**Background**

We build electronic toys for a large toy company that reopens our price every year. It wants a small talking wheeled robot for children from three years up. The robot drives about, dances, sings, and records a child's voice and plays it back. Our works moulds small plastic goods and has a hand assembly line. Our presses have no room for side slides in moulds for parts longer than 60 mm, and we have no ultrasonic welder.

**Goals**

- 100,000 a year, at a works cost of 9 US dollars.
- Cruise at 0.1 to 0.2 m/s, and turn on the spot both ways.
- Stay upright after a hard stop from cruising speed, without scraping any visible surface on the floor.
- Record when a finger presses the chest; respond to a touch on the top and on both sides of the head.
- Glowing eyes that a child can see from the front and from 45 degrees above.
- At least 45 minutes of driving and talking on a charge, and a full charge within 2 hours.

**Constraints**

- At most 130 mm wide, 90 mm deep and 155 mm high, to fit the customer's carton; at most 300 g.
- Rechargeable supply, 3.7 V nominal, charged at 5 V through a USB Type-C socket.
- Used indoors, dry, on level, smooth, hard floors and tables.
- Survives a drop of 0.85 m onto a hard floor, a child who grips or twists a wheel while it drives, and a push of 50 N on the record control.
- EN 71-1 and EN IEC 62115. The cell may be reached only with a tool.

**Design reasoning**

**What the floor and the child ask**

I plan for 272 g, a weight of 2.67 N. On a smooth floor the drive has little to do. Rolling drag of 5% takes 2.67 × 0.05 × 26.5 / 2 = 1.8 mN m at each 53 mm wheel, and reaching 0.16 m/s in 0.2 s adds 0.272 × 0.8 × 26.5 / 2 = 2.9 mN m. The real loads come from the child: drops, hard pushes and twisted wheels.

**Two driven wheels and a roller**

One motor with a follower that steers only in reverse would save a motor and a gear case, but it can't turn on the spot. So each wheel gets its own motor, on a track of 93 mm, and a third point carries the back.

That point is a crowned acetal roller, 18 mm across, 36 mm behind the axle. A swivelling castor would run more freely in a spin. It needs a pivot and a swing circle where the cell and motors must lie, so the roller is fixed and skids sideways. With the centre of mass about 5 mm behind the axle, it carries only 2.67 × 5 / 36 = 0.37 N.

**From 4,700 rpm to a stroll**

A brushed 130-size motor is cheap and turns 4,700 rpm at 3.7 V. Spur pairs of 10 and 30 teeth give 3:1 each. Three pairs would drive at 0.48 m/s and five at 0.05 m/s. Four give 81:1, 58 rpm and 0.16 m/s.

Set in a row, four pairs at 10 mm centres would reach 40 mm from motor to axle and stick out past the wheel. I fold them round the axle instead, with all three pins 10 mm from it, so the largest gears stay within a radius of 17.9 mm. The round gear case hides behind the wheel. The motors lie back to back across the body.

At 66% efficiency, 0.3 mN m on the motor becomes 0.3 × 81 × 0.66 = 16 mN m on the wheel, against the 4.7 mN m needed. The 3 mm axle runs in plain greased bores in the ABS case and cover. The tyre's middle lies at the edge of the outer bore, whose pressure is 1.33 / (3 × 2.5) = 0.18 MPa. For the price I leave out bushes.

**A wheel in a child's fist**

Against a wall the tyre slips at about 1.33 × 0.5 × 26.5 = 18 mN m. A hand can put 0.5 N m on the wheel, which is 67 N on the last pinion's teeth and far beyond acetal. The third gear is therefore a ratchet clutch in two acetal pieces, which slips both ways at about 75 mN m on the wheel. The teeth then see 10 N, or 10 / (2.8 × 0.5 × 0.3) = 24 MPa, against a yield near 60.

**Stopping without a bow**

Motors, cell and speaker sit at the back, and I aim to keep the centre of mass under 60 mm. At a hard stop the robot nods about 4 degrees, onto a 3 mm wide keel under the floor. To go over the keel's heel, 17.5 mm ahead of the axle, the mass must rise at least √(60² + 17.5²) − 60 = 2.5 mm. Even the 0.18 m/s of a full cell is worth only 0.18² / (2 × 9.81) = 1.7 mm.

**Shells that open front and back**

A left and right split would run the seam through face and chest. Front and back shells put it at the sides, and every boss, screw well, grille slot and port then lies along one pull, so the large moulds need no slides. The shells are 2 mm ABS, which takes drops better than polystyrene.

Head and arms stay fixed. Each upper body screw, 19 mm long, passes through 1.6 mm of rear shell, a 3.5 mm lug of the head and a 6.5 mm tang of the arm, and bites 7.4 mm into the front shell. Two screws thus hold head and arms and close the top of the body. Both arms use the same two mouldings, turned over for the other side.

**A button that stops before the switch does**

The record button is held out by a spring with about 1.8 N. It idles 0.3 mm, closes the switch at 0.8 mm and lands in a cup of the front shell at 1.1 mm. The switch then still has 0.2 mm left, so all but about 4 N of a 50 N push, from spring and switch, goes into the shell and not into the board. Whether tolerances can use up that 0.2 mm must be worked out before release.

**Touch, eyes and voice**

Push switches on the head would need three more openings. Copper foils inside the crown and ears sense a finger through the wall. The visor is smoked polycarbonate and looks up by 18 degrees. Behind it, each eye is a clear light pipe with a frosted dome, which glows to the side and upwards where a flat window would shine mostly forwards. A 36 mm, 0.5 W speaker plays through slots in the back of the head.

**Cell and leads**

I allow 0.1 A for each motor, 0.06 A for logic and eyes and 0.14 A for sound. That is 0.4 A, so a 0.4 Ah pouch cell lasts about an hour. Foam on both faces holds it and yields to swelling. At 0.3 A it fills in 1.3 h plus the taper.

Twenty leads end in plugs on the main board. Those from the rear shell run behind a cleat on the motor case and fold in loops, so the shells can lie open while the plugs go in.

**Moulds, bought parts and assembly**

The tools for 27 moulded shapes are spread over this volume; their share of the cost isn't worked out yet. Shells, cases and hubs are ABS, gears and roller acetal, tyres TPE, windows polycarbonate and the microphone boot silicone. The axle is cold-headed steel. Motors, cell, speaker, microphone, switches, connectors, pins and screws are bought; 26 of the 30 screws are the same length. Without a welder, the visor is heat-staked, and the arm halves and lenses are cemented.

The drive unit comes first: motors, gear cases, pins, gears, axles, covers, then wheels, pressed on against an anvil at the axle's bare inner end. Head, arms and chest are built alongside. The rear shell takes roller, cell, rear board, drive and head. The front takes chest, main board and arms. The plugs go in, the cell's last, and four screws close the body. The same four open it, and the cell comes out once the drive unit is lifted.

**Check against the brief**

- Size: met, 117 × 81 × 137 mm over caps, roller and crown, against 130 × 90 × 155. Mass: 272 g planned against 300 g; a sample must be weighed.
- Speed: met at 3.7 V, 0.16 m/s against 0.1 to 0.2. It is about 0.18 on a full 4.2 V cell, so the motors' scatter is to be measured. Turning on the spot: met; at a friction of 0.5 the roller's skid takes 0.37 × 0.5 × 36 × 26.5 / 93 = 1.9 of each wheel's 16 mN m.
- Hard stop: upright by calculation; the skirt should clear the floor by about 1.4 mm. To be tested.
- Recording and head touch: provided; the foils' response is to be tested.
- Eyes from 45 degrees: to be tested.
- Play time (about 1 h) and charging time (about 1.5 h): estimates, to be tested.
- 3.7 V supply and Type-C: met. Cell behind screws: met.
- Drop, 50 N push and EN 71-1: to be tested. Gripped wheel and EN IEC 62115: to be tested, with the heat of held wheels.
- Works cost: not costed. Shared left and right mouldings, plain bores, brushed motors and slide-free shells serve it. Quotes and a timed assembly have yet to show the 9 dollars and the 100,000 a year.

Trade-offs I accept, and points still open:

- The keel clears the floor by only 0.8 mm, so rugs and door strips will stop the robot.
- The clutch slips near the motor's own stall torque. It guards the teeth, not a stalled motor.
- The gear pins' spacing depends on two mouldings, whose tolerances add up and must be checked against the depth of mesh.
- The axle's ABS bores may wear; a running test must show whether they need bushes. The microphone boot's grip is still to be tested.
- Steep shut-offs in the shell moulds, the gates of chest panel and hub, and sharp inside corners in motor case, button and rear shell need care in tooling; the corners must be rounded first.
- Thirty screws take labour.

The heat of a held wheel I don't accept: on a full 4.2 V cell its motor turns up to 0.27 × 4.2² / 3.7 = 1.3 W into heat and would warm the motor case and the cell behind it. So a small resistor in each motor's bridge on the main board must show the processor the current; neither it nor the cut-off below is in the design yet. When either motor draws over 0.15 A for 2 s in all within 20 s, against 0.1 A in driving, the processor is to switch both off for 20 s. It adds up the time, because a dance step is too short to reach 2 s by itself. A wheel held on and on then brings 1.3 × 2 / 22 = 0.12 W on average, a third of the 0.1 × 3.7 = 0.37 W that the motor takes in driving. A slipping clutch may draw less than a stalled motor, but under 0.15 A the winding makes at most 0.15² × 3.7 / 0.27 = 0.31 W. A heating test with both wheels held, begun on a full cell, is still to be done, with the clutches holding and slipping, and once with the cut-off disabled, as a fault might leave it.

design.py (build123d, millimetres) builds the pieces and their assembly, and ends with product, the parts list, where each made piece names the folder of its shop programs. Its other words: bodies: what moves as one, the first standing still; joins: how the copies of a body hold; joints: a tree, each at 0 in the pose drawn; stops: copies that meet at the end of a range; couples: gears, screws, belts and cables; followers: pushed along until they touch; rolls: how it runs on the floor; springs: their two ends; cables: drawn only; order: each copy with the way it comes from, and how far; show: about six seconds of the product at work; along: threaded on before the wire is fixed; yearly: how many are made in a year; spec: the ratings, loads, sizes and flows of such a product; drives: what moves each axis. Part 1 of 3:

FILE: design.py
"""Rechargeable talking toy robot on two driven wheels and a follower."""
import math
from bisect import bisect
from functools import cache
from itertools import accumulate

from build123d import *

# Mouldings
WALL = 2  # head and body shells
THIN = 1.6  # covers, cases and inner walls
RIB = 1.2
DRAFT, LEAN = 1, 0.75  # degrees, on shells, and on ribs, bosses and bores
SLOPE = math.tan(math.radians(DRAFT))
LIP_H, LIP_W = 1.4, 0.95  # tongue on the front shells
PLAY = 0.12  # a side, where one moulding lies in another
MESH = 2.4  # how far a sculpted skin reaches past the parting

# Screws: pan-head tapping screws 2.2 in moulded bosses
SCREW_D, HEAD_D, HEAD_H = 2.2, 4.2, 1.8
SCREW_L, EYE_SCREW_L, SHOULDER_SCREW_L, PILOT_L = 8, 9.5, 19, 7.4
PILOT, CLEAR, BOSS, WELL = 1.78, 2.4, 4.6, 5.2

# Body; the front is -y, and the shells part at y = 0
AXLE_Z = 26.5
BOTTOM_Z, SHOULDER_Z = 2.8, 69.5
TORSO_Z = (3, 25, 48, 70)  # heights of the rows below
TORSO_HALF = (40.5, 35.3, 31.2, 28.8)
TORSO_FRONT = (35, 35, 31, 23)
TORSO_BACK = (43, 43.5, 40.5, 33)
FULL_FRONT, FULL_BACK = (3, 2.8, 2.4, 2.1), 3  # 2 is an ellipse, more is squarer
SKIRT_EDGE, SHOULDER_EDGE = 10, 12  # reach of the roundings
DRUM_R, DRUM_X, DRUM_CROWN = 22.9, 36, 36  # a barrel: its radius, where that lies, and the radius of its crown
DRUM_END, DRUM_EDGE = 41.7, 2.6
DRUM_BLEND = (5, 12)  # into the torso, below and above
GROOVES, GROOVE_PITCH, GROOVE_W, GROOVE_TOP, GROOVE_DROP, GROOVE_END = 15, 3.25, 2, 8.4, 2.6, -21
SKIRT_SCREW = (22, 9.5, -14)  # x, z, and y where boss and well meet
SKID_Z, SKID_W, SKID_FRONT, SKID_BACK, SKID_RAMP = 0.8, 3, 22, 7.5, 4.5  # keel that the robot nods onto at a hard stop

# Chest
PANEL_EDGE = [(0, 14), (10.5, 14.7), (17.3, 16.3), (21.8, 19.1), (24.1, 23.8), (24.9, 28.4), (25.4, 35), (26.5, 41.2), (29.2, 49.3), (33, 56)]
PANEL_Y = -12  # where it ends on the shoulders
SEAT, SEAT_WALL, GAP = 1.7, 3.3, 0.12  # recess for the panel, the shell's depth under it, and the joint round it
PANEL_SCREWS = [(12, 60, -15.5), (15.5, 22.5, -24.5)]  # x, z, and y of the boss's end
BUTTON_Z, BUTTON_R, LOBE_R, LOBE_UP, LOBE_BLEND = 43.2, 10.2, 4.7, 8.3, 4
BUTTON_DOME, BUTTON_CENTRE = 43, (8.3, 35.2)  # radius, and y and z of the dome's centre
COLLAR_Y, BUTTON_PLAY, BUTTON_IDLE, BUTTON_TRAVEL = -25.5, 0.2, 0.3, 1.1
STOP_Y, STOP_D, STOP_WALL = COLLAR_Y + RIB + BUTTON_TRAVEL, 24.4, 1.4  # cup in the front shell that the button's flange lands in
SPRING_Y, SPRING_D, SPRING_WIRE, SPRING_FREE = -30, 5.2, 0.4, 12  # its seat in the button, and its sizes
DOT_Z, DOT_D, DOT_SEAT = 62.8, 5, -21.6
MIC_Z, SLOT, DISH = 21.3, (4.4, 1.4), (8.4, 3.4)
MIC_SEAT, BOOT_D, BOOT_L, BOOT_LIP, BOOT_SQUEEZE = -32.4, 8, 4.7, 1, 0.15

# Arms: eggs that point forward and inward
ARM_AT, ARM_ROLL, ARM_TOE = (34.1, -18, 57.8), 14, 0.29
ARM_HALF_W, ARM_HALF_H, ARM_NOSE, ARM_TAIL, ARM_WALL = 7.5, 8.7, 13, 22.5, 1.4
SHOULDER_D, SHOULDER_X, SHOULDER_Y, ARM_PINS = 8, -3.65, 15, (-3, 4)  # in the arm's own coordinates; the shoulder lies against the body's wall
TENON_H, TENON_FRONT, TENON_BACK, TENON_IN = 5, 8.5, 19.5, -10  # passes through that wall
TANG_X, TANG_L, TANG_END = -14, 6.5, -16.6  # the tenon's narrower end: its screw hole, its length along the screw, and its tip

# Head; its shells part at HEAD_Y, from which their own y is measured
HEAD_Y, HEAD_Z, HEAD_R, CHIN_Z, CHIN_EDGE = 5, 100, 37, 69.7, 6
FIN = ((43.7, 103.6), (4, 10, 10.7), 8)  # centre x and z, half sizes, lean
CHEEK = ((28.7, 97.9), (11.3, 16, 15.3), 42)
FIN_BLEND, CHEEK_BLEND = 17, 14
FACE_AT, FACE_TILT, RIM_R, RIM_FLARE = (0, -23.5, 105.9), 18, 30.3, 10
VISOR_R, VISOR_RISE, VISOR_SEAT, VISOR_FOOT, BEAD_H = 28.6, 10, 2, 3.7, 0.45
STAKE_R, STAKE_D, STAKE_HEAD, STAKE_ANGLES = 26.1, 2, (4, 0.7), (90, 200, 340)
GRILLE_R, GRILLE_SLOTS, GRILLE_PITCH, GRILLE_W = 17, 7, 3.8, 1.8
HEAD_SCREWS = [(20, 119, -3), (20, 84, -12)]
NECK, NECK_FLANGE, NECK_WAY = (20, 8), (27, 11), (13, 5.5)  # width and half depth
FLANGE_TOP, NECK_PLAY = SHOULDER_Z - WALL - 0.15, 0.04
LUG, LUG_T, LEG_RIB = 7, HEAD_Y - ARM_AT[1] - TENON_BACK, 8.5  # two legs reach down from the neck, and each ends in a lug
# Each shoulder screw passes through the rear shell, a lug of the head and an arm's tang, and draws them against a boss of the front shell
SHOULDER_SCREW = (ARM_AT[0] + TANG_X * math.cos(math.radians(ARM_ROLL)), ARM_AT[2] + TANG_X * math.sin(math.radians(ARM_ROLL)), HEAD_Y)
BODY_SCREWS, BODY_BOSSES = [SHOULDER_SCREW, SKIRT_SCREW], [(*SHOULDER_SCREW[:2], HEAD_Y - LUG_T - TANG_L), SKIRT_SCREW]
EYE_X, EYE_Z, EYE_Y, EYE_SCREW_X = 11, 108.5, -12, 21.5
EYE_TUBE, EYE_HOLE, EYE_REACH, MASK_T = 13, 4.1, 13, 1.4
EYE_D, EYE_RIM, EYE_RISE, PIPE_D, PIPE_GAP = 7, 0.8, 2.4, 3.6, 1.3  # each eye's dome, and the light pipe that ends just over its lamps
SPEAKER_Y, CLAMP_X, CLAMP_Y = 28.6, 22.8, 18.4

# Wheels, measured along the axle from the robot's middle
TYRE_R, TYRE_FROM, TYRE_W, RIBS, RIB_H, RIB_W, TREAD_W = AXLE_Z, 42.6, 8, 80, 0.6, 1.25, 6
TYRE_TO = TYRE_FROM + TYRE_W
RIM_OUT, RIM_IN, HUB_FLANGE, LEDGE_X, WEB_X, HUB_FROM, HUB_TO = 23.7, 21.8, 24.6, 44.8, 50.4, 49.3, 56.4
CAP_EDGE = [(24.2, TYRE_TO + 0.8), (20.5, 54), (13, 56.9), (0, 58.5)]
HOOKS, HOOK_W, HOOK_T, BARB, HOOK_R, HOOK_CATCH = 3, 6, 1.1, 0.6, RIM_IN - 0.05, LEDGE_X - 0.03
FOLLOWER_Y, FOLLOWER_R, FOLLOWER_W, FOLLOWER_PIN = 36, 9, 7, (2, 14)
HOOD_Z = BOTTOM_Z + WALL + 0.9
FORK_W, FORK_FROM, FORK_Y, FORK_ROOM = 8, 22, FOLLOWER_Y - 1.1, 0.8
HOOD_SCREW, HOOD_BOSS_Y, HOOD_W = (13, 11), FORK_Y - 1.5, 34

# Drive: four stages of 10 to 30 teeth, 81 to 1
MODULE, PINION, WHEEL, SHIFT, BACKLASH = 0.5, 10, 30, 0.4, 0.1
PINION_TIP, WHEEL_TIP, DEDENDUM, FACE, FACE_GAP = 3.1, 7.92, 1.5, 2.8, 0.5  # deep teeth, which stay in mesh over play and tolerance
CENTRES = MODULE * (PINION + WHEEL) / 2
MOTOR_Y, MOTOR_X = 14.5, 29  # behind the axle; where its face lies
FIRST_ANGLE = -math.degrees(math.acos(MOTOR_Y / 2 / CENTRES))
SHAFTS = [(CENTRES * math.cos(math.radians(FIRST_ANGLE - 60 * k)), CENTRES * math.sin(math.radians(FIRST_ANGLE - 60 * k))) for k in range(3)]
STAGE_X = [32.8 + k * (FACE + FACE_GAP) for k in range(4)]
GEAR_L, END_PLAY, GEAR_BORE, GATE_SINK = 2 * FACE + FACE_GAP, 0.18, 1.66, 0.4  # each wheel's gate is sunk, clear of the teeth that pass under it
# The third gear is a ratchet clutch. It slips both ways at about 0.075 N m on the wheel, four times what the tyre passes and under half of what the teeth bear.
RATCHET_TEETH, RATCHET_CREST, RATCHET_ROOT, CLUTCH_WEB = 24, 4.8, 5.1, 1.2
PAWL_R, PAWL_T, PAWL_SPOKE, PAWL_HUB, SLEEVE = 4.6, 0.95, 2, 2.6, (3.3, 2)  # the sleeve's diameter and height
GEAR_PIN, GEAR_PIN_X, PIN_BOSS = (1.5, 18), 30, 3.4
CASE_IN, CASE_OUT, COLLAR_R, CASE_TO = 18.25, 19.75, 20.3, 46.4
COLLAR_X = DRUM_END - WALL - 0.2
CASE_SCREWS = [(3.2, 9.3), (3.2, -9.3)]
COVER_SCREWS = [(17.6 * math.cos(math.radians(FIRST_ANGLE - a)), 17.6 * math.sin(math.radians(FIRST_ANGLE - a))) for a in (30, 210)]
AXLE_D, AXLE_FROM, AXLE_L, AXLE_POINT, AXLE_PLAY = 3, 27.2, 29, 0.3, 0.16  # the inner end stands out of the case, where an anvil backs it
AXLE_COLLAR, AXLE_FLOAT = 4.8, 0.2  # the collar lies between output gear and cover, and keeps the wheel on
AXLE_END, AXLE_STEP, BEARING_TO = 2.7, HUB_FROM + 0.1 - AXLE_FROM, HUB_FROM - AXLE_FLOAT  # the thinner end lets its knurl through the bearing
KNURLS = [(STAGE_X[3] - AXLE_FROM + 0.1, STAGE_X[3] + FACE - AXLE_FROM - 0.3), (AXLE_STEP + 0.7, AXLE_L - 0.6)]
CRADLE_X, CRADLE_Y, CASE_BACK = 19.7, 13, 23.8
LEAD_Y, CLEAT = -0.1, (30, 5, 1.4)  # the leads run down the front of the motor case, behind a cleat

# Bought units
MOTOR_D, MOTOR_FLATS, MOTOR_L, MOTOR_CAP, MOTOR_TABS, MOTOR_TAB_R = 20.1, 15.1, 25, 5, 3, 6.6
MOTOR_SHAFT, MOTOR_SHAFT_L, MOTOR_OVERALL, MOTOR_BOSS, MOTOR_BOSS_H, MOTOR_TAIL = 2, 9.4, 38, 6.15, 1.7, (10, 2.3)  # FA-130; the tail is the end cap's boss
CELL, CELL_BOARD, CELL_Z, CELL_RIBS = (37, 25, 5), 4, 34.5, (-14, -7, 0, 7, 14)
PAD, PAD_CORNER, PAD_Y, PAD_SQUEEZE = (28, 22, 3), 2, CASE_BACK - 0.1, 0.3  # foam on both faces of the cell, drawn at its free thickness
PAD_FITTED = PAD[2] * (1 - PAD_SQUEEZE)
CELL_Y = PAD_Y + PAD_FITTED + CELL[2]
TACT_H, TACT_BODY, TACT_TRAVEL = 5, 3.5, 1
SLIDER, SLIDER_TRAVEL, SLIDER_LEVER = (8.6, 4.4, 4.5), 2, 7
USB = (8.94, 3.16, 6.5)  # USB Type-C receptacle; its mouth is 8.34 x 2.56
JST = {"ZH": (1.5, 3.5, 4.5, 6, 0.73), "PH": (2, 4.5, 6, 8, 0.75)}  # pitch, depth, height, height when mated, hole in the board
SPEAKER_D = 36  # outside diameter
SPEAKER_H = 5.5  # depth over all
SPEAKER_RIM = 2.4  # width of the gasket on the rim
SPEAKER_RIM_H = 0.7  # gasket thickness
SPEAKER_TRAY = 3  # basket depth, rim to floor
SPEAKER_FLOOR = 29  # diameter of the basket's floor
SPEAKER_CUP = 16  # magnet cup diameter
SPEAKER_VENT = 3  # vents in the floor
ELECTRET_MIC_D = 6  # diameter of the can
ELECTRET_MIC_H = 2.7  # height of the can, without terminals and cloth (0.2)
ELECTRET_MIC_FELT = 4.4  # diameter of the dust cloth
ELECTRET_MIC_PORT = 0.8  # sound hole under the cloth
ELECTRET_MIC_PITCH = 2.2  # between the terminals
ELECTRET_MIC_PAD = 1.3  # solder pad
ELECTRET_MIC_PAD_T = 0.2  # how far the solder stands out behind
ELECTRET_MIC_PIN_D = 0.4  # stub within the solder
ELECTRET_MIC_PIN_L = 0.2  # as high as the solder

# Boards, in their own coordinates
BOARD_T = 1.6
MAIN_Y = -19  # its front; its origin lies behind the button
MAIN_EDGE = [(22, -26), (22, 1), (13, 11), (5, 11), (5, 21.8)]
MAIN_SCREWS = [(-16.5, -5), (16.5, -5)]
SPRING_L = MAIN_Y - TACT_BODY - SPRING_Y
SOCKETS = {"motors": ("ZH", 4, 3.2, -23.2), "microphone": ("ZH", 2, -17, -22.5), "speaker": ("ZH", 2, -15, 3), "cell": ("PH", 3, 17, -13.5),
           "rear": ("ZH", 3, 9.5, 5.5), "head": ("ZH", 6, -4.5, 8.4)}  # series, ways, x, y; no two of those that are plugged as the body shuts are alike
PORT_Z, PORT_Y, PORT = 58.5, 32, (29, 9.5)  # recess in the back for slider and socket
SLIDER_X, USB_X = -7.5, 7
REAR_Y = PORT_Y - THIN - 0.2 - SLIDER[2]
REAR_SIZE, REAR_DROP, REAR_SCREWS = (29, 16), 3.2, [(-10, -8), (10, -8)]
REAR_WIRES = [(2.2 * k, -8) for k in (-1, 0, 1)]
SLIDER_PINS, SLIDER_LEGS, USB_PINS, USB_LEGS = (-2, 0, 2), (-4.1, 4.1), (-2.4, -0.8, 0.8, 2.4), (-4.3, 4.3)
SLIDER_HOLES, USB_HOLES, WIRE_HOLE = (0.9, 1.3), (0.7, 1.2), 0.8  # for pins, and for legs
EYE_SIZE, EYE_WIRES = (50, 14), [(0, 2.2 * k) for k in (-1, 0, 1)]

UP = (Align.CENTER, Align.CENTER, Align.MIN)
DOWN = (Align.CENTER, Align.CENTER, Align.MAX)
FACE_PLANE = Plane(FACE_AT, x_dir=(1, 0, 0), z_dir=(0, -math.cos(math.radians(FACE_TILT)), math.sin(math.radians(FACE_TILT))))
VISOR_DOME = (VISOR_R ** 2 + (VISOR_RISE - BEAD_H) ** 2) / (2 * (VISOR_RISE - BEAD_H))
GRILLE_Y = math.sqrt(HEAD_R ** 2 - GRILLE_R ** 2) - 0.6
ARM_PLACES = [Pos(s * ARM_AT[0], *ARM_AT[1:]) * Rot(0, -ARM_ROLL if s > 0 else 180 + ARM_ROLL, 0) for s in (1, -1)]


# ---------------------------------------------------------------- sculpted skins
# A form gives a point's distance from its surface, negative inside. Sections are laid over it and lofted.

def blend(a, b, reach):
    """Two forms joined by a fillet."""
    return min(a, b) - reach * max(1 - abs(a - b) / reach, 0) ** 3 / 6


def trim(a, b, reach):
    """What two forms share, with a rounded edge."""
    return -blend(-a, -b, reach)


def row(sizes, z):
    """A size of the torso at any height, on the smooth curve through its rows."""
    return sum(size * math.prod((z - b) / (a - b) for b in TORSO_Z if b != a) for a, size in zip(TORSO_Z, sizes))


def egg(x, y, z, centre, half, lean):
    sin, cos = math.sin(math.radians(lean)), math.cos(math.radians(lean))
    x, z = x - centre[0], z - centre[1]
    parts = [p / h for p, h in zip((x * cos + z * sin, y, z * cos - x * sin), half)]
    size = math.hypot(*parts)
    return size * (size - 1) / math.hypot(*(p / h for p, h in zip(parts, half)))


def head_form(x, y, z):
    """A ball with a flat chin, from which a cheek sweeps out into each ear fin."""
    ear = blend(egg(x, y, z, *FIN), egg(x, y, z, *CHEEK), FIN_BLEND)
    return trim(blend(math.hypot(x, y, z - HEAD_Z) - HEAD_R, ear, CHEEK_BLEND), CHIN_Z - z, CHIN_EDGE) + abs(y) * SLOPE


def body_form(x, y, z):
    """A bell with a flat top and bottom, which blends into a drum towards each wheel."""
    level = min(max(z, -5), 78)
    half, deep = row(TORSO_HALF, level), row(TORSO_BACK if y > 0 else TORSO_FRONT, level)
    full = FULL_BACK if y > 0 else row(FULL_FRONT, level)
    size = ((x / half) ** full + (abs(y) / deep) ** full) ** (1 / full) + 1e-9
    torso = (size - 1) * (math.hypot(x, y) / size if size > 0.5 else half) + SLOPE * abs(y) * max(1 - abs(y) / deep, 0)
    lean = abs(y) * SLOPE
    torso = trim(trim(torso, BOTTOM_Z - z + lean, SKIRT_EDGE), z - SHOULDER_Z + lean, SHOULDER_EDGE)
    drum = math.hypot(y, z - AXLE_Z) - DRUM_R + (x - DRUM_X) ** 2 / (2 * DRUM_CROWN) + lean / 2
    return blend(torso, drum, DRUM_BLEND[0] + (DRUM_BLEND[1] - DRUM_BLEND[0]) * ramp((z - BOTTOM_Z) / 35))


def ramp(t):
    t = min(max(t, 0), 1)
    return t * t * (3 - 2 * t)


def meet(form, start, way):
    """Where a line from inside a form comes out of it."""
    step, near, far = 1 / math.hypot(*way), 0, 64
    for _ in range(19):
        middle = (near + far) / 2
        point = [s + w * step * middle for s, w in zip(start, way)]
        near, far = (middle, far) if form(*point) < 0 else (near, middle)
    return Vector(point)


def stations(curve, count, fine):
    """Values from 0 to 1 that divide a curve into equal lengths."""
    points = [curve(k / fine) for k in range(fine + 1)]
    run = [0, *accumulate((b - a).length for a, b in zip(points, points[1:]))]
    spots = [(bisect(run, s := run[-1] * k / count) - 1, s) for k in range(1, count)]
    return [0, *((i + (s - run[i]) / (run[i + 1] - run[i])) / fine for i, s in spots), 1]


def meridian(form, start, first, last, count):
    """Evenly spaced points on a form from first to last, as seen from start."""
    a, b = tuple((first - start).normalized()), tuple((last - start).normalized())
    curve = lambda t: meet(form, tuple(start), [p + (q - p) * t for p, q in zip(a, b)])
    return [curve(t) for t in stations(curve, count, 2 * count)]


def mirrored(point):
    return Vector(-point.X, point.Y, point.Z)


@cache
def head_net(side):
    """Closed sections of the front (-1) or rear (1) of the head, from just past the parting to the visor's rim or the grille."""
    start = lambda t: Vector(30 * math.sin(math.pi * t), 0, HEAD_Z - 6)
    outline = lambda t: meet(head_form, tuple(start(t)), (math.sin(math.pi * t), 0, math.cos(math.pi * t)))
    lines, count = [], 56
    for k, t in enumerate(stations(outline, count, 400)):
        sin, cos = math.sin(math.pi * k / count), math.cos(math.pi * k / count)
        end = FACE_PLANE.from_local_coords((RIM_R * sin, RIM_R * cos, 0)) if side < 0 else Vector(GRILLE_R * sin, GRILLE_Y, HEAD_Z + GRILLE_R * cos)
        line = meridian(head_form, start(t), outline(t), end, 16 if side < 0 else 18)
        line = [p + (end - line[-1]) * max(1 - (p - line[-1]).length / RIM_FLARE, 0) ** 3 for p in line]
        lines.append([line[0] + Vector(sin * SLOPE, -side, cos * SLOPE) * MESH, *line])
    lines += [[mirrored(p) for p in line] for line in lines[-2:0:-1]]
    return list(zip(*lines))


@cache
def body_net(side):
    """Open sections of the front (-1) or rear (1) of the body, from drum to drum; each begins and ends just past the parting."""
    start, out = Vector(0, 0, AXLE_Z), DRUM_END + WALL
    way = lambda t: Vector(0, side * math.sin(math.pi * t), math.cos(math.pi * t))
    profile = lambda t: meet(body_form, tuple(start), tuple(way(t)))
    lines = []
    for t in stations(profile, 52, 200):
        end = meet(body_form, (out, 0, AXLE_Z), tuple(way(t)))
        line = meridian(body_form, start, profile(t), end, 26)
        lines.append([*map(mirrored, line[:0:-1]), *line])
    past = lambda line, up: [p + Vector(0, -side, up * SLOPE) * MESH for p in line]
    return list(zip(past(lines[0], 1), *lines, past(lines[-1], -1)))


@cache
def inner_net(net_of, side, wall):
    """The same sections a wall further in; wall is a size, or gives one for each place."""
    net, closed, rings = net_of(side), net_of is head_net, []
    count, centre = len(net[0]), Vector(0, 0, HEAD_Z if closed else AXLE_Z)
    for j, ring in enumerate(net):
        rings.append([])
        for k, p in enumerate(ring):
            along = ring[(k + 1) % count] - ring[k - 1] if closed else ring[min(k + 1, count - 1)] - ring[max(k - 1, 0)]
            normal = along.cross(net[min(j + 1, len(net) - 1)][k] - net[max(j - 1, 0)][k]).normalized()
            if j == k == 0:
                inward = -math.copysign(1, normal.dot(p - centre))
            rings[-1].append(p + normal * inward * (wall(p) if callable(wall) else wall))
    ends = (Vector(0, 1, 0), FACE_PLANE.z_dir if side < 0 else Vector(0, 1, 0)) if closed else (Vector(1, 0, 0),) * 2
    for j, normal in zip((0, -1), ends):
        level = sum(p.dot(normal) for p in rings[j]) / count
        rings[j] = [p + normal * (level - p.dot(normal)) for p in rings[j]]
    return rings


def spline(points, closed=False):
    return Edge.make_spline(list(points), periodic=closed, parameters=list(range(len(points) + closed)))


@cache
def skin(net_of, side, wall=0):
    """The solid inside the skin of one shell, or the room a wall further in. It reaches just past the parting."""
    rings = inner_net(net_of, side, wall)
    if net_of is head_net:
        return Solid.make_loft([Wire([spline(ring, True)]) for ring in rings])
    flat = lambda p: Vector(p.X, -side * MESH, p.Z)
    rings = [[flat(ring[0]), *ring[1:-1], flat(ring[-1])] for ring in rings]
    return Solid.make_loft([Wire([spline(ring), Edge.make_line(ring[-1], ring[0])]) for ring in rings])


def parting_face(net_of, inset):
    """The outline in which two shells meet, drawn in by inset; on the body it stops short of the drums' ends."""
    rings = inner_net(net_of, -1, inset)
    flat = lambda points: [Vector(p.X, 0, p.Z) for p in points]
    if net_of is head_net:
        return Face(Wire([spline(flat(rings[1]), True)]))
    top, bottom = (flat(ring[k] for ring in rings) for k in (1, -2))
    whole = Face(Wire([spline(top), Edge.make_line(top[-1], bottom[-1]), spline(bottom[::-1]), Edge.make_line(bottom[0], top[0])]))
    return whole & block(-DRUM_END + 2 * WALL + inset, DRUM_END - 2 * WALL - inset, -1, 1, -10, 150)


def tongue(net_of):
    return Solid.extrude(parting_face(net_of, WALL - LIP_W).faces()[0].moved(Pos(0, -0.5, 0)), (0, LIP_H + 0.5, 0))


def groove(net_of):
    return Solid.extrude(parting_face(net_of, WALL - LIP_W - PLAY).faces()[0].moved(Pos(0, -0.5, 0)), (0, LIP_H + 0.6, 0))


def front_wall(p):
    """The front body shell deepens under the chest panel and the grooves."""
    wide = PANEL_EDGE[6][0] + max(p.Z - PANEL_EDGE[6][1], 0) * 0.35
    return WALL + (SEAT_WALL - WALL) * ramp((PANEL_Y + 6 - (SHOULDER_Z - p.Z) * 0.1 - p.Y) / 6) * ramp((wide + 6 - abs(p.X)) / 5)


# ---------------------------------------------------------------- plain features

def both(places):
    return [(s * x, *rest) for x, *rest in places for s in (1, -1)]


def block(x0, x1, y0, y1, z0, z1):
    return Solid.make_box(x1 - x0, abs(y1 - y0), z1 - z0, Plane((x0, min(y0, y1), z0)))


def beyond(side):
    """All that lies on that side of the parting."""
    return block(-90, 90, 0, side * 90, -20, 160)


def peg(start, end, d, draft=LEAN):
    """A round boss or hole, d across at start, that widens towards end."""
    way = Vector(end) - Vector(start)
    grow = way.length * math.tan(math.radians(draft))
    return Solid.make_cone(d / 2, d / 2 + grow, way.length, Plane(start, z_dir=way)) if draft else Solid.make_cylinder(d / 2, way.length, Plane(start, z_dir=way))


def peg_y(x, z, y0, y1, d, draft=LEAN):
    return peg((x, y0, z), (x, y1, z), d, draft)


def peg_z(x, y, z0, z1, d, draft=LEAN):
    return peg((x, y, z0), (x, y, z1), d, draft)


def pilot(start, end):
    """A cored hole for a tapping screw, with a lead-in."""
    way = (Vector(end) - Vector(start)).normalized()
    return peg(start, end, PILOT, -LEAN).fuse(Solid.make_cone(CLEAR / 2 + 0.1, PILOT / 2 - 0.1, 0.55, Plane(Vector(start) - way * 0.1, z_dir=way)))


def pad(x, z, wide, high, y0, y1, r=0.0, draft=LEAN):
    """A rib, pad or pocket of that size at y0, which widens towards y1."""
    wires = []
    for y, grow in ((y0, 0), (y1, abs(y1 - y0) * math.tan(math.radians(draft)))):
        with BuildSketch(Plane.XZ.offset(-y)) as section, Locations((x, z)):
            RectangleRounded(wide + 2 * grow, high + 2 * grow, r + grow) if r else Rectangle(wide + 2 * grow, high + 2 * grow)
        wires.append(section.sketch.face().outer_wire())
    return Solid.make_loft(wires, ruled=True) if draft else Solid.extrude(Face(wires[0]), (0, y1 - y0, 0))


def turned(points):
    """A solid of revolution about z from (radius, z) corners."""
    return Solid.revolve(Face(Wire.make_polygon([(r, 0, z) for r, z in points])), 360, Axis.Z)


def wells(screws, wall=0.0):
    """Screw wells that reach in from the back, or with wall what encloses them."""
    return [peg_y(x, z, y + THIN - wall, 50, WELL + 1.75 * wall) for x, z, y in both(screws)]


def tubes(screws, net_of):
    """The tubes round the wells, which end inside the rear shell's wall."""
    outside = block(-40, 40, 5, 60, 0, 140).cut(skin(net_of, 1, 0.6 * WALL))
    return Compound(wells(screws, THIN)).cut(outside).solids()


def screw_holes(screws):
    return [peg_y(x, z, y - 2, y + 2, CLEAR, 0) for x, z, y in both(screws)]


# ---------------------------------------------------------------- head

def neck(side):
    """Half of the rectangular spigot and flange that the body shells trap."""
    low = FLANGE_TOP - THIN
    stem = pad(0, (low + CHIN_Z + 1.6) / 2, NECK[0] - 0.2, CHIN_Z + 0.8 - low, side * NECK[1], 0)
    return [stem, pad(0, low + THIN / 2 - 0.1, NECK_FLANGE[0], THIN, side * NECK_FLANGE[1], 0)]


def neck_legs():
    """Two ribbed legs from the front half of the neck to the shoulder screws."""
    x, z, _ = SHOULDER_SCREW
    top = Vector((NECK_WAY[0] + NECK_FLANGE[0]) / 4, 0, FLANGE_TOP - THIN / 2)
    way = Vector(x, 0, z) - top
    along = Plane(top, x_dir=way, z_dir=way.cross(Vector(0, 1, 0)))
    slant = Plane((way.length - LUG / 2, 0.3 - LUG_T, 0), z_dir=(LUG_T - LEG_RIB, way.length - LUG / 2, 0))
    plate = pad(way.length / 2 - 2, 0, way.length + 4, LUG - 1.6, -WALL - 0.4, 0)
    rib = pad(way.length / 2 - 2, 0, way.length + 4, THIN, -LEG_RIB - 1, 0).split(slant)
    leg = (along * plate.fuse(rib)).split(Plane(top, z_dir=(0, 0, -1))).fuse(pad(x, z, LUG, LUG, -LUG_T, 0, 2)).cut(peg_y(x, z, 1, -LUG_T - 1, CLEAR, 0))
    return [leg, leg.mirror(Plane.YZ)]


def neck_way(side, grow=0.0):
    return pad(0, CHIN_Z - 2, NECK_WAY[0] + 2 * grow, 14, side * (NECK_WAY[1] + grow), -side * 3)


def behind_face(depth):
    return FACE_PLANE * Solid.make_box(140, 140, 70, Plane((-70, -70, -depth - 70)))


def stakes():
    return [(STAKE_R * math.cos(math.radians(a)), STAKE_R * math.sin(math.radians(a))) for a in STAKE_ANGLES]


@cache
def make_front_head():
    bosses = [peg_y(x, z, y, -40, BOSS) for x, z, y in both([*HEAD_SCREWS, (EYE_SCREW_X, EYE_Z, EYE_Y)])]
    room = (skin(head_net, -1, WALL) & behind_face(VISOR_SEAT + WALL)).cut(*bosses)
    with BuildPart() as shell:
        add(skin(head_net, -1))
        add(beyond(1), mode=Mode.SUBTRACT)
        add(neck(-1))
        add(neck_legs())
        add(tongue(head_net))
        add([room, neck_way(-1)], mode=Mode.SUBTRACT)
        with BuildSketch(Plane(FACE_AT, x_dir=(1, 0, 0), z_dir=-FACE_PLANE.y_dir)):  # bead round the visor
            with BuildLine():
                inner, outer = VISOR_R + 0.2, RIM_R - 0.08
                ThreePointArc((inner, 0), ((inner + outer) / 2, BEAD_H), (outer, 0))
                Polyline((outer, 0), (outer - 0.3, -0.4), (inner, -0.4), (inner, 0))
            make_face()
        revolve(axis=Axis(FACE_AT, FACE_PLANE.z_dir))
        seat = turned([(0, -VISOR_SEAT), (VISOR_R - 0.7, -VISOR_SEAT), (VISOR_R + 0.1, 0), (VISOR_R + 0.1, 1), (0, 1)])
        add(FACE_PLANE * seat, mode=Mode.SUBTRACT)
        for x, y in stakes():
            at = FACE_PLANE.from_local_coords((x, y, -VISOR_SEAT - WALL / 2))
            add(pad(at.X, at.Z, STAKE_D + 0.25, STAKE_D + 0.9, at.Y - 1.8, at.Y + 1.8, 1, 0), mode=Mode.SUBTRACT)
        add([peg_y(x, EYE_Z, EYE_Y, -30, EYE_TUBE + 0.5, 0) for x in (EYE_X, -EYE_X)], mode=Mode.SUBTRACT)
        add([pilot((x, y, z), (x, y - 10, z)) for x, z, y in both(HEAD_SCREWS)], mode=Mode.SUBTRACT)
        add([pilot((x, EYE_Y, EYE_Z), (x, EYE_Y - PILOT_L, EYE_Z)) for x in (EYE_SCREW_X, -EYE_SCREW_X)], mode=Mode.SUBTRACT)
    return shell.part


@cache
def make_rear_head():
    ring = peg_y(0, HEAD_Z, SPEAKER_Y - 2, 40, SPEAKER_D + 0.3 + 2 * RIB).cut(peg_y(0, HEAD_Z, SPEAKER_Y, 20, SPEAKER_D + 0.3), peg_y(0, HEAD_Z, 41, 20, SPEAKER_D - 4.8))
    bosses = [peg_y(x, HEAD_Z, CLAMP_Y, 40, BOSS) for x in (CLAMP_X, -CLAMP_X)]
    with BuildPart() as shell:
        add(skin(head_net, 1))
        add(beyond(-1), mode=Mode.SUBTRACT)
        add(neck(1))
        add([groove(head_net), neck_way(1)], mode=Mode.SUBTRACT)
        add((skin(head_net, 1, WALL) & block(-60, 60, -5, GRILLE_Y - WALL, 60, 140)).cut(ring, *bosses), mode=Mode.SUBTRACT)
        add(tubes(HEAD_SCREWS, head_net))
        add([*wells(HEAD_SCREWS), *screw_holes(HEAD_SCREWS)], mode=Mode.SUBTRACT)
        add([pilot((x, CLAMP_Y, HEAD_Z), (x, CLAMP_Y + PILOT_L, HEAD_Z)) for x in (CLAMP_X, -CLAMP_X)], mode=Mode.SUBTRACT)
        with BuildSketch(Plane.XZ.offset(-GRILLE_Y - 1)):  # sound slots
            for k in range(GRILLE_SLOTS):
                up = (k - (GRILLE_SLOTS - 1) / 2) * GRILLE_PITCH
                with Locations((0, HEAD_Z + up)):
                    SlotOverall(2 * math.sqrt((GRILLE_R - 2.5) ** 2 - up ** 2), GRILLE_W)
        extrude(amount=WALL + 2, mode=Mode.SUBTRACT)
    return shell.part


def make_visor(staked=True):
    """Built on the rim's plane. As moulded its pegs are plain; they are heat-staked behind the shell."""
    foot, through = VISOR_R - VISOR_FOOT, -VISOR_SEAT - WALL
    dome = lambda r, inset: (r, VISOR_RISE - VISOR_DOME + math.sqrt((VISOR_DOME - inset) ** 2 - r ** 2))
    with BuildPart() as visor:
        with BuildSketch(Plane.XZ):
            with BuildLine():
                ThreePointArc(dome(0, 0), dome(VISOR_R / 2, 0), dome(VISOR_R, 0))
                Polyline(dome(VISOR_R, 0), (VISOR_R, 0), (VISOR_R - 0.8, -VISOR_SEAT), (foot, -VISOR_SEAT), dome(foot - 0.2, THIN))
                ThreePointArc(dome(foot - 0.2, THIN), dome(foot / 2, THIN), dome(0, THIN))
                Line(dome(0, THIN), dome(0, 0))
            make_face()
        revolve(axis=Axis.Z)
        spare = 0 if staked else STAKE_HEAD[1] * (STAKE_HEAD[0] / STAKE_D) ** 2
        with Locations(*[(x, y, -VISOR_SEAT) for x, y in stakes()]):
            Cylinder(STAKE_D / 2, WALL + spare, align=DOWN)
        if staked:
            with Locations(*[(x, y, through) for x, y in stakes()]):
                Cylinder(STAKE_HEAD[0] / 2, STAKE_HEAD[1], align=DOWN)
    return visor.part


def make_eye_mask():
    with BuildPart() as mask:
        with BuildSketch():
            RectangleRounded(EYE_SIZE[0], EYE_SIZE[1] + 1, 3)
            RectangleRounded(4, 9, 1.5, mode=Mode.SUBTRACT)  # room for the wires' solder
            with GridLocations(2 * EYE_SCREW_X, 0, 2, 1):
                Circle(CLEAR / 2, mode=Mode.SUBTRACT)
        extrude(amount=MASK_T)
        with GridLocations(2 * EYE_X, 0, 2, 1):  # a hood for each eye's lamps and lens
            Cone(EYE_TUBE / 2, EYE_TUBE / 2 - 1.5, MASK_T + EYE_REACH, align=UP)
            Cone(EYE_TUBE / 2 - RIB, EYE_TUBE / 2 - RIB - 1.4, MASK_T + EYE_REACH - RIB, align=UP, mode=Mode.SUBTRACT)
            Cylinder(EYE_HOLE / 2, 2 * EYE_REACH, align=UP, mode=Mode.SUBTRACT)
    return mask.part


def make_eye_lens():
    """A clear light pipe with a frosted dome, which glows to every side; it is built where it lies in the mask."""
    seat = MASK_T + EYE_REACH
    with BuildPart() as lens:
        with BuildSketch(Plane.XZ):
            with BuildLine():
                Polyline((0, seat + EYE_RISE), (0, seat), (EYE_D / 2, seat), (EYE_D / 2 - 0.05, seat + EYE_RIM))
                TangentArc((0, seat + EYE_RISE), (EYE_D / 2 - 0.05, seat + EYE_RIM), tangent=(1, 0))
            make_face()
        revolve(axis=Axis.Z)
        add(peg_z(0, 0, PIPE_GAP, seat, PIPE_D))
    return lens.part


def make_speaker_clamp():
    reach = SPEAKER_Y - 1.2 - CLAMP_Y
    with BuildPart() as clamp:
        with BuildSketch():
            Circle(SPEAKER_D / 2 + 0.2)
            SlotCenterToCenter(2 * CLAMP_X, 6)
            with GridLocations(2 * CLAMP_X, 0, 2, 1):
                Circle(CLEAR / 2, mode=Mode.SUBTRACT)
        extrude(amount=-THIN)
        add(peg_z(0, 0, reach, 0, SPEAKER_D - 0.2, DRAFT))  # bears on the speaker's rim
        add(peg_z(0, 0, -THIN, reach, SPEAKER_D - 3.3, DRAFT), mode=Mode.SUBTRACT)
    return clamp.part


def foil(columns):
    """Copper tape that follows the inside of the rear head shell."""
    patch = Face.make_surface_from_array_of_points([[ring[k] for k in columns] for ring in inner_net(head_net, 1, WALL + 0.06)[3:7]], tol=0.005)
    inward = -patch.normal_at().dot(patch.center() - Vector(0, 0, HEAD_Z))
    with BuildPart() as tape:
        add(Solid.thicken(patch, math.copysign(0.1, inward)))
    return tape.part


CROWN_COLUMNS, EAR_COLUMNS = range(-6, 7), range(27, 35)


def make_crown_foil():
    return foil(CROWN_COLUMNS)


def make_left_ear_foil():
    return foil(EAR_COLUMNS)


def make_right_ear_foil():
    return mirror(make_left_ear_foil(), Plane.YZ)


# ---------------------------------------------------------------- body

def along_axle(solid):
    return [Plane((0, 0, AXLE_Z), x_dir=(0, 1, 0), z_dir=(s, 0, 0)) * solid for s in (1, -1)]


def drum_ends():
    """What lies past the drums' rounded ends, with the mouths that grip the gear cases."""
    mouth, flat, out = CASE_OUT + PLAY, DRUM_R - DRUM_EDGE + 0.3, DRUM_END + 2 * WALL
    with BuildPart() as cutter:
        with BuildSketch(Plane.XZ):
            with BuildLine():
                corner = (flat + DRUM_EDGE * math.sin(1.3), DRUM_END - DRUM_EDGE * (1 - math.cos(1.3)))
                Polyline(corner, (DRUM_R + 4, corner[1] - 0.3), (DRUM_R + 4, out), (0, out), (0, DRUM_END - 2 * WALL), (mouth, DRUM_END - 2 * WALL), (mouth, DRUM_END), (flat, DRUM_END))
                TangentArc((flat, DRUM_END), corner, tangent=(1, 0))
            make_face()
        revolve(axis=Axis.Z)
    return along_axle(cutter.part.solid())


def body_room(side, wall):
    return skin(body_net, side, wall) & pad(0, AXLE_Z, 2 * (DRUM_END - WALL) - 1.05, 120, side * 55, -side * 3)


def body_notches(side):
    """Halves of the square holes for the neck and the arms' tenons."""
    neck_hole = pad(0, SHOULDER_Z - 1, NECK[0] + 0.1, 5, HEAD_Y + side * (NECK[1] + NECK_PLAY), -side * 3)
    inside, outside, parting = TENON_IN + 0.5, SHOULDER_X + 1, -ARM_AT[1]
    end = TENON_BACK + PLAY if side > 0 else TENON_FRONT - PLAY
    arm_hole = pad((inside + outside) / 2, 0, outside - inside, TENON_H + 2 * PLAY, end, parting - side * 3)
    return [neck_hole, *(place * arm_hole for place in ARM_PLACES)]


def skid(side):
    """One shell's part of the keel under the floor; it meets the ground long before the skirt can."""
    reach, top = SKID_BACK if side > 0 else SKID_FRONT, BOTTOM_Z + WALL / 2
    heel = (side * (reach - SKID_RAMP), SKID_Z + (reach - SKID_RAMP) * SLOPE)
    with BuildSketch(Plane.YZ.offset(-SKID_W)) as profile:
        Polygon(*[(0, SKID_Z), heel, (side * reach, top), (0, top)][::side], align=None)
        fillet(profile.vertices().sort_by(Axis.Y)[1], 5)
    return Solid.extrude(profile.sketch.face(), (2 * SKID_W, 0, 0)) & pad(0, top / 2, SKID_W, top + 2, side * (reach + 1), -side)


def panel_region(grow=0.0):
    """The shield that the chest panel fills, grown by the joint round it."""
    half = [(x * (1 + grow / PANEL_EDGE[6][0]), z - grow * (z < PANEL_EDGE[4][1])) for x, z in PANEL_EDGE]
    edge = [(-x, z) for x, z in half[:0:-1]] + half
    with BuildSketch(Plane.XZ.offset(-PANEL_Y - grow)) as shield:
        with BuildLine():
            Spline(*edge)
            Polyline(edge[-1], (edge[-1][0], SHOULDER_Z + 5), (edge[0][0], SHOULDER_Z + 5), edge[0])
        make_face()
    return Solid.extrude(shield.sketch.face(), (0, -30, 0))


def skirt_grooves():
    places = [(k - (GROOVES - 1) / 2) * GROOVE_PITCH for k in range(GROOVES)]
    return [pad(x, GROOVE_TOP - GROOVE_DROP * (x / places[0]) ** 2 - 5, GROOVE_W - 0.35, 10, GROOVE_END, -38, GROOVE_W / 2 - 0.25) for x in places]


def chest_window():
    """Openings behind the panel: a slot for lens, switch and microphone, and holes for the board's bosses."""
    low, high, back = MIC_Z - 6, SHOULDER_Z + 6, PANEL_Y - 3
    return [pad(0, (low + high) / 2, 14.5, high - low, back, -40, 5), *(peg_y(x, BUTTON_Z + z, MAIN_Y, -40, BOSS + 0.6) for x, z in MAIN_SCREWS)]


def button_cup(wall=0.0):
    """The room for the button's collar and flange, or with wall what encloses it."""
    return peg_y(0, BUTTON_Z, STOP_Y + wall, -40, STOP_D + 2 * wall)


@cache
def make_front_body():
    bosses = [peg_y(x, z, y, -40, BOSS) for x, z, y in both(BODY_BOSSES)]
    bosses += [pad(x, z - 3.5, 2.4, 4, y - 1, -40) for x, z, y in both([SKIRT_SCREW])]  # ribs down to the floor
    bosses += [place * pad(TANG_X / 2 - 3, 0, 7, RIB, TENON_FRONT - 1, -10) for place in ARM_PLACES]  # ribs out to the wall
    cups = [button_cup(STOP_WALL), *(peg_y(x, z, y + THIN, -40, BOSS + 0.3 + 2 * RIB) for x, z, y in both(PANEL_SCREWS))]
    recesses = Compound([panel_region(GAP), *skirt_grooves()]).cut(skin(body_net, -1, SEAT))
    with BuildPart() as shell:
        add(skin(body_net, -1))
        add(beyond(1), mode=Mode.SUBTRACT)
        add(tongue(body_net))
        add(skid(-1))
        add(body_room(-1, front_wall).cut(*bosses, *cups), mode=Mode.SUBTRACT)
        add(recesses.solids(), mode=Mode.SUBTRACT)
        add([*drum_ends(), *body_notches(-1), *chest_window()], mode=Mode.SUBTRACT)
        add(button_cup(), mode=Mode.SUBTRACT)
        add([*(peg_y(x, z, y, -40, BOSS + 0.3) for x, z, y in both(PANEL_SCREWS)), *screw_holes(PANEL_SCREWS)], mode=Mode.SUBTRACT)
        add([pilot((x, y, z), (x, y - 11, z)) for x, z, y in both(BODY_BOSSES)], mode=Mode.SUBTRACT)
    return shell.part


def fork_slot():
    top = 2 * FOLLOWER_R + FORK_ROOM
    return pad(0, top / 2 - 2, FORK_W, top + 4, FORK_FROM, 50, 1)


def port_recess(wall=0.0):
    return pad(0, PORT_Z, PORT[0] + 2 * wall, PORT[1] + 2 * wall, PORT_Y - wall, 50, 3 + wall, DRAFT)


def rear_fittings():
    """Cradle ribs, cell bay, follower fork and bosses, all reaching out through the wall."""
    low, high = SKIRT_SCREW[1], SHOULDER_SCREW[1]
    notch = pad(0, AXLE_Z, 80, MOTOR_D + 3.5, CASE_BACK + 0.1, 0)
    fittings = [pad(x, (low + high) / 2, RIB, high - low, CRADLE_Y, 50).cut(notch) for x in (CRADLE_X, -CRADLE_X)]
    fittings += [pad(x, CELL_Z, RIB, PAD[1] - 2, CELL_Y + PAD_FITTED, 50) for x in CELL_RIBS]
    for wide, up in ((12, -1), (7, 1)):  # ledges under and over the cell
        fittings += [pad(s * (CRADLE_X - wide / 2), CELL_Z + up * (CELL[1] / 2 + 0.9), wide, RIB, CELL_Y - CELL[2] + 0.5, 50) for s in (1, -1)]
    fittings += [pad(x, z - 5, 4.5, 5, LIP_H + 0.6, 50) for x, z, y in both([SKIRT_SCREW])]
    fork_top = 2 * FOLLOWER_R + FORK_ROOM + THIN
    fittings += [pad(0, fork_top / 2, FORK_W + 2 * THIN, fork_top, FORK_Y, 50, 2), pad(0, FOLLOWER_R - 3, FOLLOWER_PIN[1] + 2 * RIB + 0.3, 11, FORK_Y, 50)]
    fittings += [peg_y(x, z, HOOD_BOSS_Y, 50, BOSS) for x, z in both([HOOD_SCREW])]
    fittings += [peg_y(x, PORT_Z + z, REAR_Y, 50, BOSS) for x, z in REAR_SCREWS]
    return [*fittings, port_recess(THIN)]


@cache
def make_rear_body():
    with BuildPart() as shell:
        add(skin(body_net, 1))
        add(skid(1))
        add([beyond(-1), groove(body_net)], mode=Mode.SUBTRACT)
        add(body_room(1, WALL).cut(*rear_fittings()), mode=Mode.SUBTRACT)
        add(tubes(BODY_SCREWS, body_net))
        add([*drum_ends(), *body_notches(1), fork_slot(), port_recess()], mode=Mode.SUBTRACT)
        add([*wells(BODY_SCREWS), *screw_holes(BODY_SCREWS)], mode=Mode.SUBTRACT)
        with BuildSketch(Plane.YZ), Locations((FORK_Y, FOLLOWER_R)):  # seat of the follower's pin
            SlotCenterToCenter(2 * (FOLLOWER_Y - FORK_Y), FOLLOWER_PIN[0] + 0.2)
        extrude(amount=FOLLOWER_PIN[1] / 2 + 0.15, both=True, mode=Mode.SUBTRACT)
        with BuildSketch(Plane.XZ.offset(-PORT_Y - 1)):
            with Locations((SLIDER_X, PORT_Z)):
                RectangleRounded(3 + SLIDER_TRAVEL, 2.5, 0.5)
            with Locations((USB_X, PORT_Z)):  # USB Type-C
                SlotOverall(USB[0] + 0.4, USB[1] + 0.4)
        extrude(amount=THIN + 2, mode=Mode.SUBTRACT)
        add([pilot((x, HOOD_BOSS_Y, z), (x, HOOD_BOSS_Y + PILOT_L, z)) for x, z in both([HOOD_SCREW])], mode=Mode.SUBTRACT)
        add([pilot((x, REAR_Y, PORT_Z + z), (x, REAR_Y + 11, PORT_Z + z)) for x, z in REAR_SCREWS], mode=Mode.SUBTRACT)
    return shell.part


def drop_outline(grow, y):
    """The button's outline, grown by grow: a circle with a lobe on top, and a fillet to each side of it."""
    far, near = BUTTON_R + LOBE_BLEND, LOBE_R + LOBE_BLEND
    up = (far ** 2 - near ** 2 + LOBE_UP ** 2) / (2 * LOBE_UP)
    centre, lobe, hollow = Vector(0, y, BUTTON_Z), Vector(0, y, BUTTON_Z + LOBE_UP), Vector(math.sqrt(far ** 2 - up ** 2), y, BUTTON_Z + up)
    a, b, c = (hollow + (p - hollow).normalized() * (LOBE_BLEND - grow) for p in (centre, (centre + lobe) / 2, lobe))
    arcs = [(mirrored(a), centre - Vector(0, 0, BUTTON_R + grow), a), (a, b, c), (c, lobe + Vector(0, 0, LOBE_R + grow), mirrored(c)), map(mirrored, (c, b, a))]
    return Wire([Edge.make_three_point_arc(*arc) for arc in arcs])


def drop(grow, y0, y1, draft=LEAN):
    """That outline from y0, widening towards y1."""
    if not draft:
        return Solid.extrude(Face(drop_outline(grow, y0)), (0, y1 - y0, 0))
    return Solid.make_loft([drop_outline(grow, y0), drop_outline(grow + abs(y1 - y0) * math.tan(math.radians(draft)), y1)], ruled=True)


@cache
def make_chest_panel():
    fittings = [peg_y(x, z, y, -40, BOSS) for x, z, y in both(PANEL_SCREWS)]
    fittings += [peg_y(x, BUTTON_Z + z, MAIN_Y, -40, BOSS) for x, z in MAIN_SCREWS]
    fittings += [drop(BUTTON_PLAY + RIB + 0.3, -40, COLLAR_Y, -LEAN), peg_y(0, MIC_Z, MIC_SEAT + BOOT_L, -40, BOOT_D + 2 * RIB)]
    fittings.append(peg_y(0, DOT_Z, DOT_SEAT, -40, DOT_D + 1.8))
    with BuildPart() as panel:
        add(skin(body_net, -1) & panel_region())
        add(skin(body_net, -1, THIN).cut(*fittings), mode=Mode.SUBTRACT)
        add([drop(BUTTON_PLAY, -36, COLLAR_Y + 1), peg_y(0, DOT_Z, -30, DOT_SEAT + 1, DOT_D), peg_y(0, MIC_Z, MIC_SEAT, MIC_SEAT + BOOT_L + 1, BOOT_D)], mode=Mode.SUBTRACT)
        front = -row(TORSO_FRONT, MIC_Z)
        with BuildSketch(Plane.XZ.offset(-front + 0.2)), Locations((0, MIC_Z)):  # dish round the microphone slot
            SlotOverall(DISH[0] + 0.4, DISH[1] + 0.4)
        with BuildSketch(Plane.XZ.offset(-front - 1)), Locations((0, MIC_Z)):
            SlotOverall(SLOT[0] + 1, SLOT[1] + 0.4)
        loft(ruled=True, mode=Mode.SUBTRACT)
        with BuildSketch(Plane.XZ.offset(-front)), Locations((0, MIC_Z)):
            SlotOverall(*SLOT)
        extrude(amount=-4, mode=Mode.SUBTRACT)
        add([pilot((x, y, z), (x, y - PILOT_L, z)) for x, z, y in both(PANEL_SCREWS)], mode=Mode.SUBTRACT)
        add([pilot((x, MAIN_Y, BUTTON_Z + z), (x, MAIN_Y - 10, BUTTON_Z + z)) for x, z in MAIN_SCREWS], mode=Mode.SUBTRACT)
    return panel.part

def button_dome(inset):
    return Solid.make_sphere(BUTTON_DOME - inset, Plane((0, *BUTTON_CENTRE), x_dir=(0, 1, 0), z_dir=(0, 0, 1)))


def make_button():
    with BuildPart() as button:
        add(drop(0, -36, COLLAR_Y) & button_dome(0))
        fillet(button.faces().filter_by(GeomType.SPHERE)[0].edges(), 0.6)
        add(drop(1.3, COLLAR_Y, COLLAR_Y + RIB, 0))  # flange
        cross = lambda wide, rib, y: [pad(0, BUTTON_Z, *size, y, -40) for size in ((wide, rib), (rib, wide))]
        stem = cross(SPRING_D - 1.4, 1, MAIN_Y - TACT_H - BUTTON_IDLE)  # guides the spring and presses the switch
        seat = cross(SPRING_D + 1.3, RIB, SPRING_Y)
        add((drop(-RIB - 0.1, -36, COLLAR_Y + 2) & button_dome(THIN)).cut(*stem, *seat), mode=Mode.SUBTRACT)
    return button.part


def make_button_spring():
    with BuildPart() as spring:
        Cylinder(SPRING_D / 2, SPRING_L, align=UP)
        Cylinder(SPRING_D / 2 - SPRING_WIRE, SPRING_L, align=UP, mode=Mode.SUBTRACT)
    return spring.part


def make_dot_lens():
    with BuildPart() as lens:
        add(peg_y(0, DOT_Z, -30, DOT_SEAT, DOT_D - 0.2) & skin(body_net, -1, -0.15))
        add(peg_y(0, DOT_Z, DOT_SEAT, DOT_SEAT + 1, DOT_D + 1, 0))  # flange
        add(peg_y(0, DOT_Z, DOT_SEAT - 1.4, DOT_SEAT + 1, DOT_D - 2.4), mode=Mode.SUBTRACT)
    return lens.part


def make_microphone_boot():
    with BuildPart() as boot:
        Cylinder(BOOT_D / 2 + BOOT_SQUEEZE, BOOT_L, align=UP)
        chamfer(boot.edges().sort_by(Axis.Z)[-1], 0.4)
        with Locations((0, 0, BOOT_L - BOOT_LIP)):  # the capsule lies between two lips
            Cylinder(ELECTRET_MIC_D / 2 - BOOT_SQUEEZE, ELECTRET_MIC_H, align=DOWN, mode=Mode.SUBTRACT)
        Cylinder(ELECTRET_MIC_FELT / 2 + 0.3, BOOT_L, align=UP, mode=Mode.SUBTRACT)
    return boot.part


def egg_line(inset):
    high, nose, tail, weights = ARM_HALF_H - inset, -ARM_NOSE + inset, ARM_TAIL - 1.2 * inset, [1, math.sqrt(0.5), 1]
    return [Edge.make_bezier((0, nose), (high, nose), (high, 0), weights=weights), Edge.make_bezier((high, 0), (high, tail), (0, tail), weights=weights)]


def arm_half(side, section):
    """That section swept into the outer (1) or inner (-1) half of the arm; the seam between them toes in."""
    return Solid.revolve(section, 180, Axis.Y).transform_geometry(Matrix([[0, ARM_TOE, -side * ARM_HALF_W / ARM_HALF_H, 0], [0, 1, 0, 0], [side, 0, 0, 0]]))


def arm_egg(side, inset):
    line = egg_line(inset)
    return arm_half(side, Face(Wire([*line, Edge.make_line(line[1] @ 1, line[0] @ 0)])))


def arm_shell(side):
    outer, inner = egg_line(0), egg_line(ARM_WALL * ARM_HALF_H / ARM_HALF_W)
    return arm_half(side, Face(Wire([*outer, *inner, Edge.make_line(outer[0] @ 0, inner[0] @ 0), Edge.make_line(outer[1] @ 1, inner[1] @ 1)])))


def arm_post(side, y, start, d):
    """A post that stands on the inside of an arm half, from start past the seam."""
    rise = ARM_HALF_W * math.sqrt(1 - (y / (ARM_TAIL if y > 0 else ARM_NOSE)) ** 2) - 0.75
    post = peg((ARM_TOE * y - side * start, y, 0), (ARM_TOE * y + side * 12, y, 0), d)
    return post.split(Plane((ARM_TOE * y + side * rise, y, 0), z_dir=(-side, side * ARM_TOE, 0)))


def make_outer_arm():
    with BuildPart() as arm:
        add(arm_shell(1))
        add([arm_post(1, y, 3, 2) for y in ARM_PINS])  # locating pins
    return arm.part


def tenon(front, back, high, x0, x1, r=0.0):
    """A bar or pocket along the arm's x, of that section at x0, which widens towards x1."""
    return pad(-(front + back) / 2, 0, back - front, high, x0, x1, r, DRAFT / 2).rotate(Axis.Z, -90)


def tenon_room(wall):
    """The hollow of the tenon and the shoulder, that wall under their skin."""
    seam, high = ARM_TOE * TENON_BACK, TENON_H - 2 * wall - 0.1
    return [tenon(TENON_FRONT + wall, TENON_BACK - wall, high, TENON_IN + wall, seam, 0.7),
            tenon(TENON_BACK - TANG_L + wall, TENON_BACK - wall - 0.3, high - 0.3, TANG_X + CLEAR / 2 + wall, TENON_IN + wall + 1, 0.7),
            peg((SHOULDER_X + wall, SHOULDER_Y, 0), (seam, SHOULDER_Y, 0), SHOULDER_D - 2 * wall - 0.4)]


def tang_hole(end):
    return peg_y(TANG_X, 0, TENON_BACK - TANG_L - 1, end, CLEAR, 0)


def make_inner_arm():
    less, seam = (SHOULDER_X - TANG_END) * SLOPE / 2, Plane((-1, 0, 0), z_dir=(-1, ARM_TOE, 0))
    bar = tenon(TENON_FRONT + less, TENON_BACK - 0.02, TENON_H - 2 * less, TANG_END, ARM_TOE * TENON_BACK)
    bar = bar.cut(tenon(TENON_FRONT - 1, TENON_BACK - TANG_L - 0.02, 2 * TENON_H, TENON_IN, TANG_END - 1))
    bar = bar.chamfer(0.5, None, bar.faces().sort_by(Axis.X)[0].edges())
    shoulder = peg((SHOULDER_X, SHOULDER_Y, 0), (ARM_TOE * TENON_BACK, SHOULDER_Y, 0), SHOULDER_D, DRAFT)
    with BuildPart() as arm:
        add(arm_shell(-1))
        add([arm_post(-1, p, -0.8, 4.2) for p in ARM_PINS])  # sockets for the outer half's pins
        add(bar.fuse(shoulder).split(seam).cut(arm_egg(-1, ARM_WALL / 2)))
        add([*tenon_room(ARM_WALL), tang_hole(TENON_BACK + 1)], mode=Mode.SUBTRACT)
        add([peg((ARM_TOE * p - 5.2, p, 0), (ARM_TOE * p, p, 0), 2.2) for p in ARM_PINS], mode=Mode.SUBTRACT)
    return arm.part


# ---------------------------------------------------------------- wheels; their z runs along the axle from the robot's middle

def make_tyre():
    """It lies between the hub's flange and the cap."""
    base, step, seat = TYRE_R - RIB_H, HUB_FLANGE - 0.04, RIM_OUT * 0.98  # the rim stretches the bore by 2%; it is drawn as moulded
    with BuildPart() as tyre:
        with BuildSketch(Plane.XZ) as section:
            Polygon((seat, TYRE_FROM + 1), (step, TYRE_FROM + 1), (step, TYRE_FROM), (base, TYRE_FROM), (base, TYRE_TO), (seat, TYRE_TO), align=None)
            fillet(section.vertices().group_by(Axis.X)[-1], 0.8)
        revolve(axis=Axis.Z)
        with BuildSketch(Plane.XY.offset(TYRE_FROM + (TYRE_W - TREAD_W) / 2)), PolarLocations(base - 0.3, RIBS):
            Trapezoid(RIB_W + 0.4, RIB_H + 0.3, 72, rotation=-90, align=(Align.CENTER, Align.MIN))
        extrude(amount=TREAD_W)
    return tyre.part


def make_hub():
    """Its rim ends under the tyre's face, so that the cap bears on the tyre and its hooks always latch."""
    under, window, top, rim = RIM_IN + BARB + 0.05, RIM_IN - HOOK_T - 0.8, WEB_X + THIN, TYRE_TO - 0.25
    seat, boss, bend = AXLE_END / 2 - 0.02, AXLE_END / 2 + 1.7, WEB_X - 1.6
    with BuildPart() as hub:
        add(turned([(seat, HUB_FROM + 0.4), (seat + 0.23, HUB_FROM), (boss, HUB_FROM), (boss + 0.05, WEB_X), (RIM_IN - 1.7, WEB_X), (RIM_IN, bend), (RIM_IN + 0.06, LEDGE_X),
                    (under, LEDGE_X), (under + 0.07, TYRE_FROM), (HUB_FLANGE, TYRE_FROM), (HUB_FLANGE, TYRE_FROM + 1), (RIM_OUT + 0.1, TYRE_FROM + 1), (RIM_OUT, rim - 0.4),
                    (RIM_OUT - 0.4, rim), (RIM_IN - 0.1, rim), (RIM_IN - 2, top), (boss + 0.1, top), (boss, HUB_TO), (seat, HUB_TO)]))
        add(round_hooks([(window, bend), (RIM_IN, bend), (RIM_IN, top + 1), (window, top + 1)], HOOK_W + 0.5), mode=Mode.SUBTRACT)
    return hub.part


def cap_dome(inset):
    with BuildPart() as dome:
        with BuildSketch(Plane.XZ):
            with BuildLine():
                leans = (0.8, 0.5, 0.25, 0)  # of the dome's normal, from the axle
                points = [(r - inset * lean, z - inset * math.sqrt(1 - lean ** 2)) for (r, z), lean in zip(CAP_EDGE, leans)]
                Spline(*points, tangents=[(-0.7, 0.7), (-1, 0)])
                Polyline(points[-1], (0, TYRE_TO - inset), (points[0][0], TYRE_TO - inset), points[0])
            make_face()
        revolve(axis=Axis.Z)
    return dome.part.solid()


def round_hooks(corners, wide=HOOK_W):
    """That section, swept over the width of each of the cap's hooks."""
    sweep = math.degrees(wide / RIM_IN)
    first = Solid.revolve(Face(Wire.make_polygon([(r, 0, z) for r, z in corners])), sweep, Axis.Z)
    return [first.rotate(Axis.Z, 360 * k / HOOKS - sweep / 2) for k in range(HOOKS)]


def make_wheel_cap():
    out, catch, tip = HOOK_R, HOOK_CATCH, LEDGE_X - 1.6
    with BuildPart() as cap:
        add(cap_dome(0))
        add(cap_dome(THIN), mode=Mode.SUBTRACT)
        add(round_hooks([(out - HOOK_T - 0.1, TYRE_TO + 2.6), (out + 1.6, TYRE_TO + 1), (out + 1.6, TYRE_TO), (out, TYRE_TO), (out, catch), (out + BARB, catch),
                         (out + BARB, catch - 0.4), (out - 0.1, tip), (out - HOOK_T + 0.05, tip)]))
    return cap.part


def make_follower():
    half, bore = FOLLOWER_W / 2, FOLLOWER_PIN[0] / 2 + 0.1
    with BuildPart() as roller:
        with BuildSketch(Plane.XZ):
            with BuildLine():
                side = [(FOLLOWER_R - 1, half - 0.3), (FOLLOWER_R - 2.2, half - 0.3), (FOLLOWER_R - 2.3, 0.8), (bore + 1.4, 0.8), (bore + 1.3, half), (bore, half)]
                Polyline(*side, *[(r, -z) for r, z in side[::-1]])
                ThreePointArc(side[0], (FOLLOWER_R, 0), (side[0][0], -side[0][1]))
            make_face()
        revolve(axis=Axis.Z)
    return roller.part
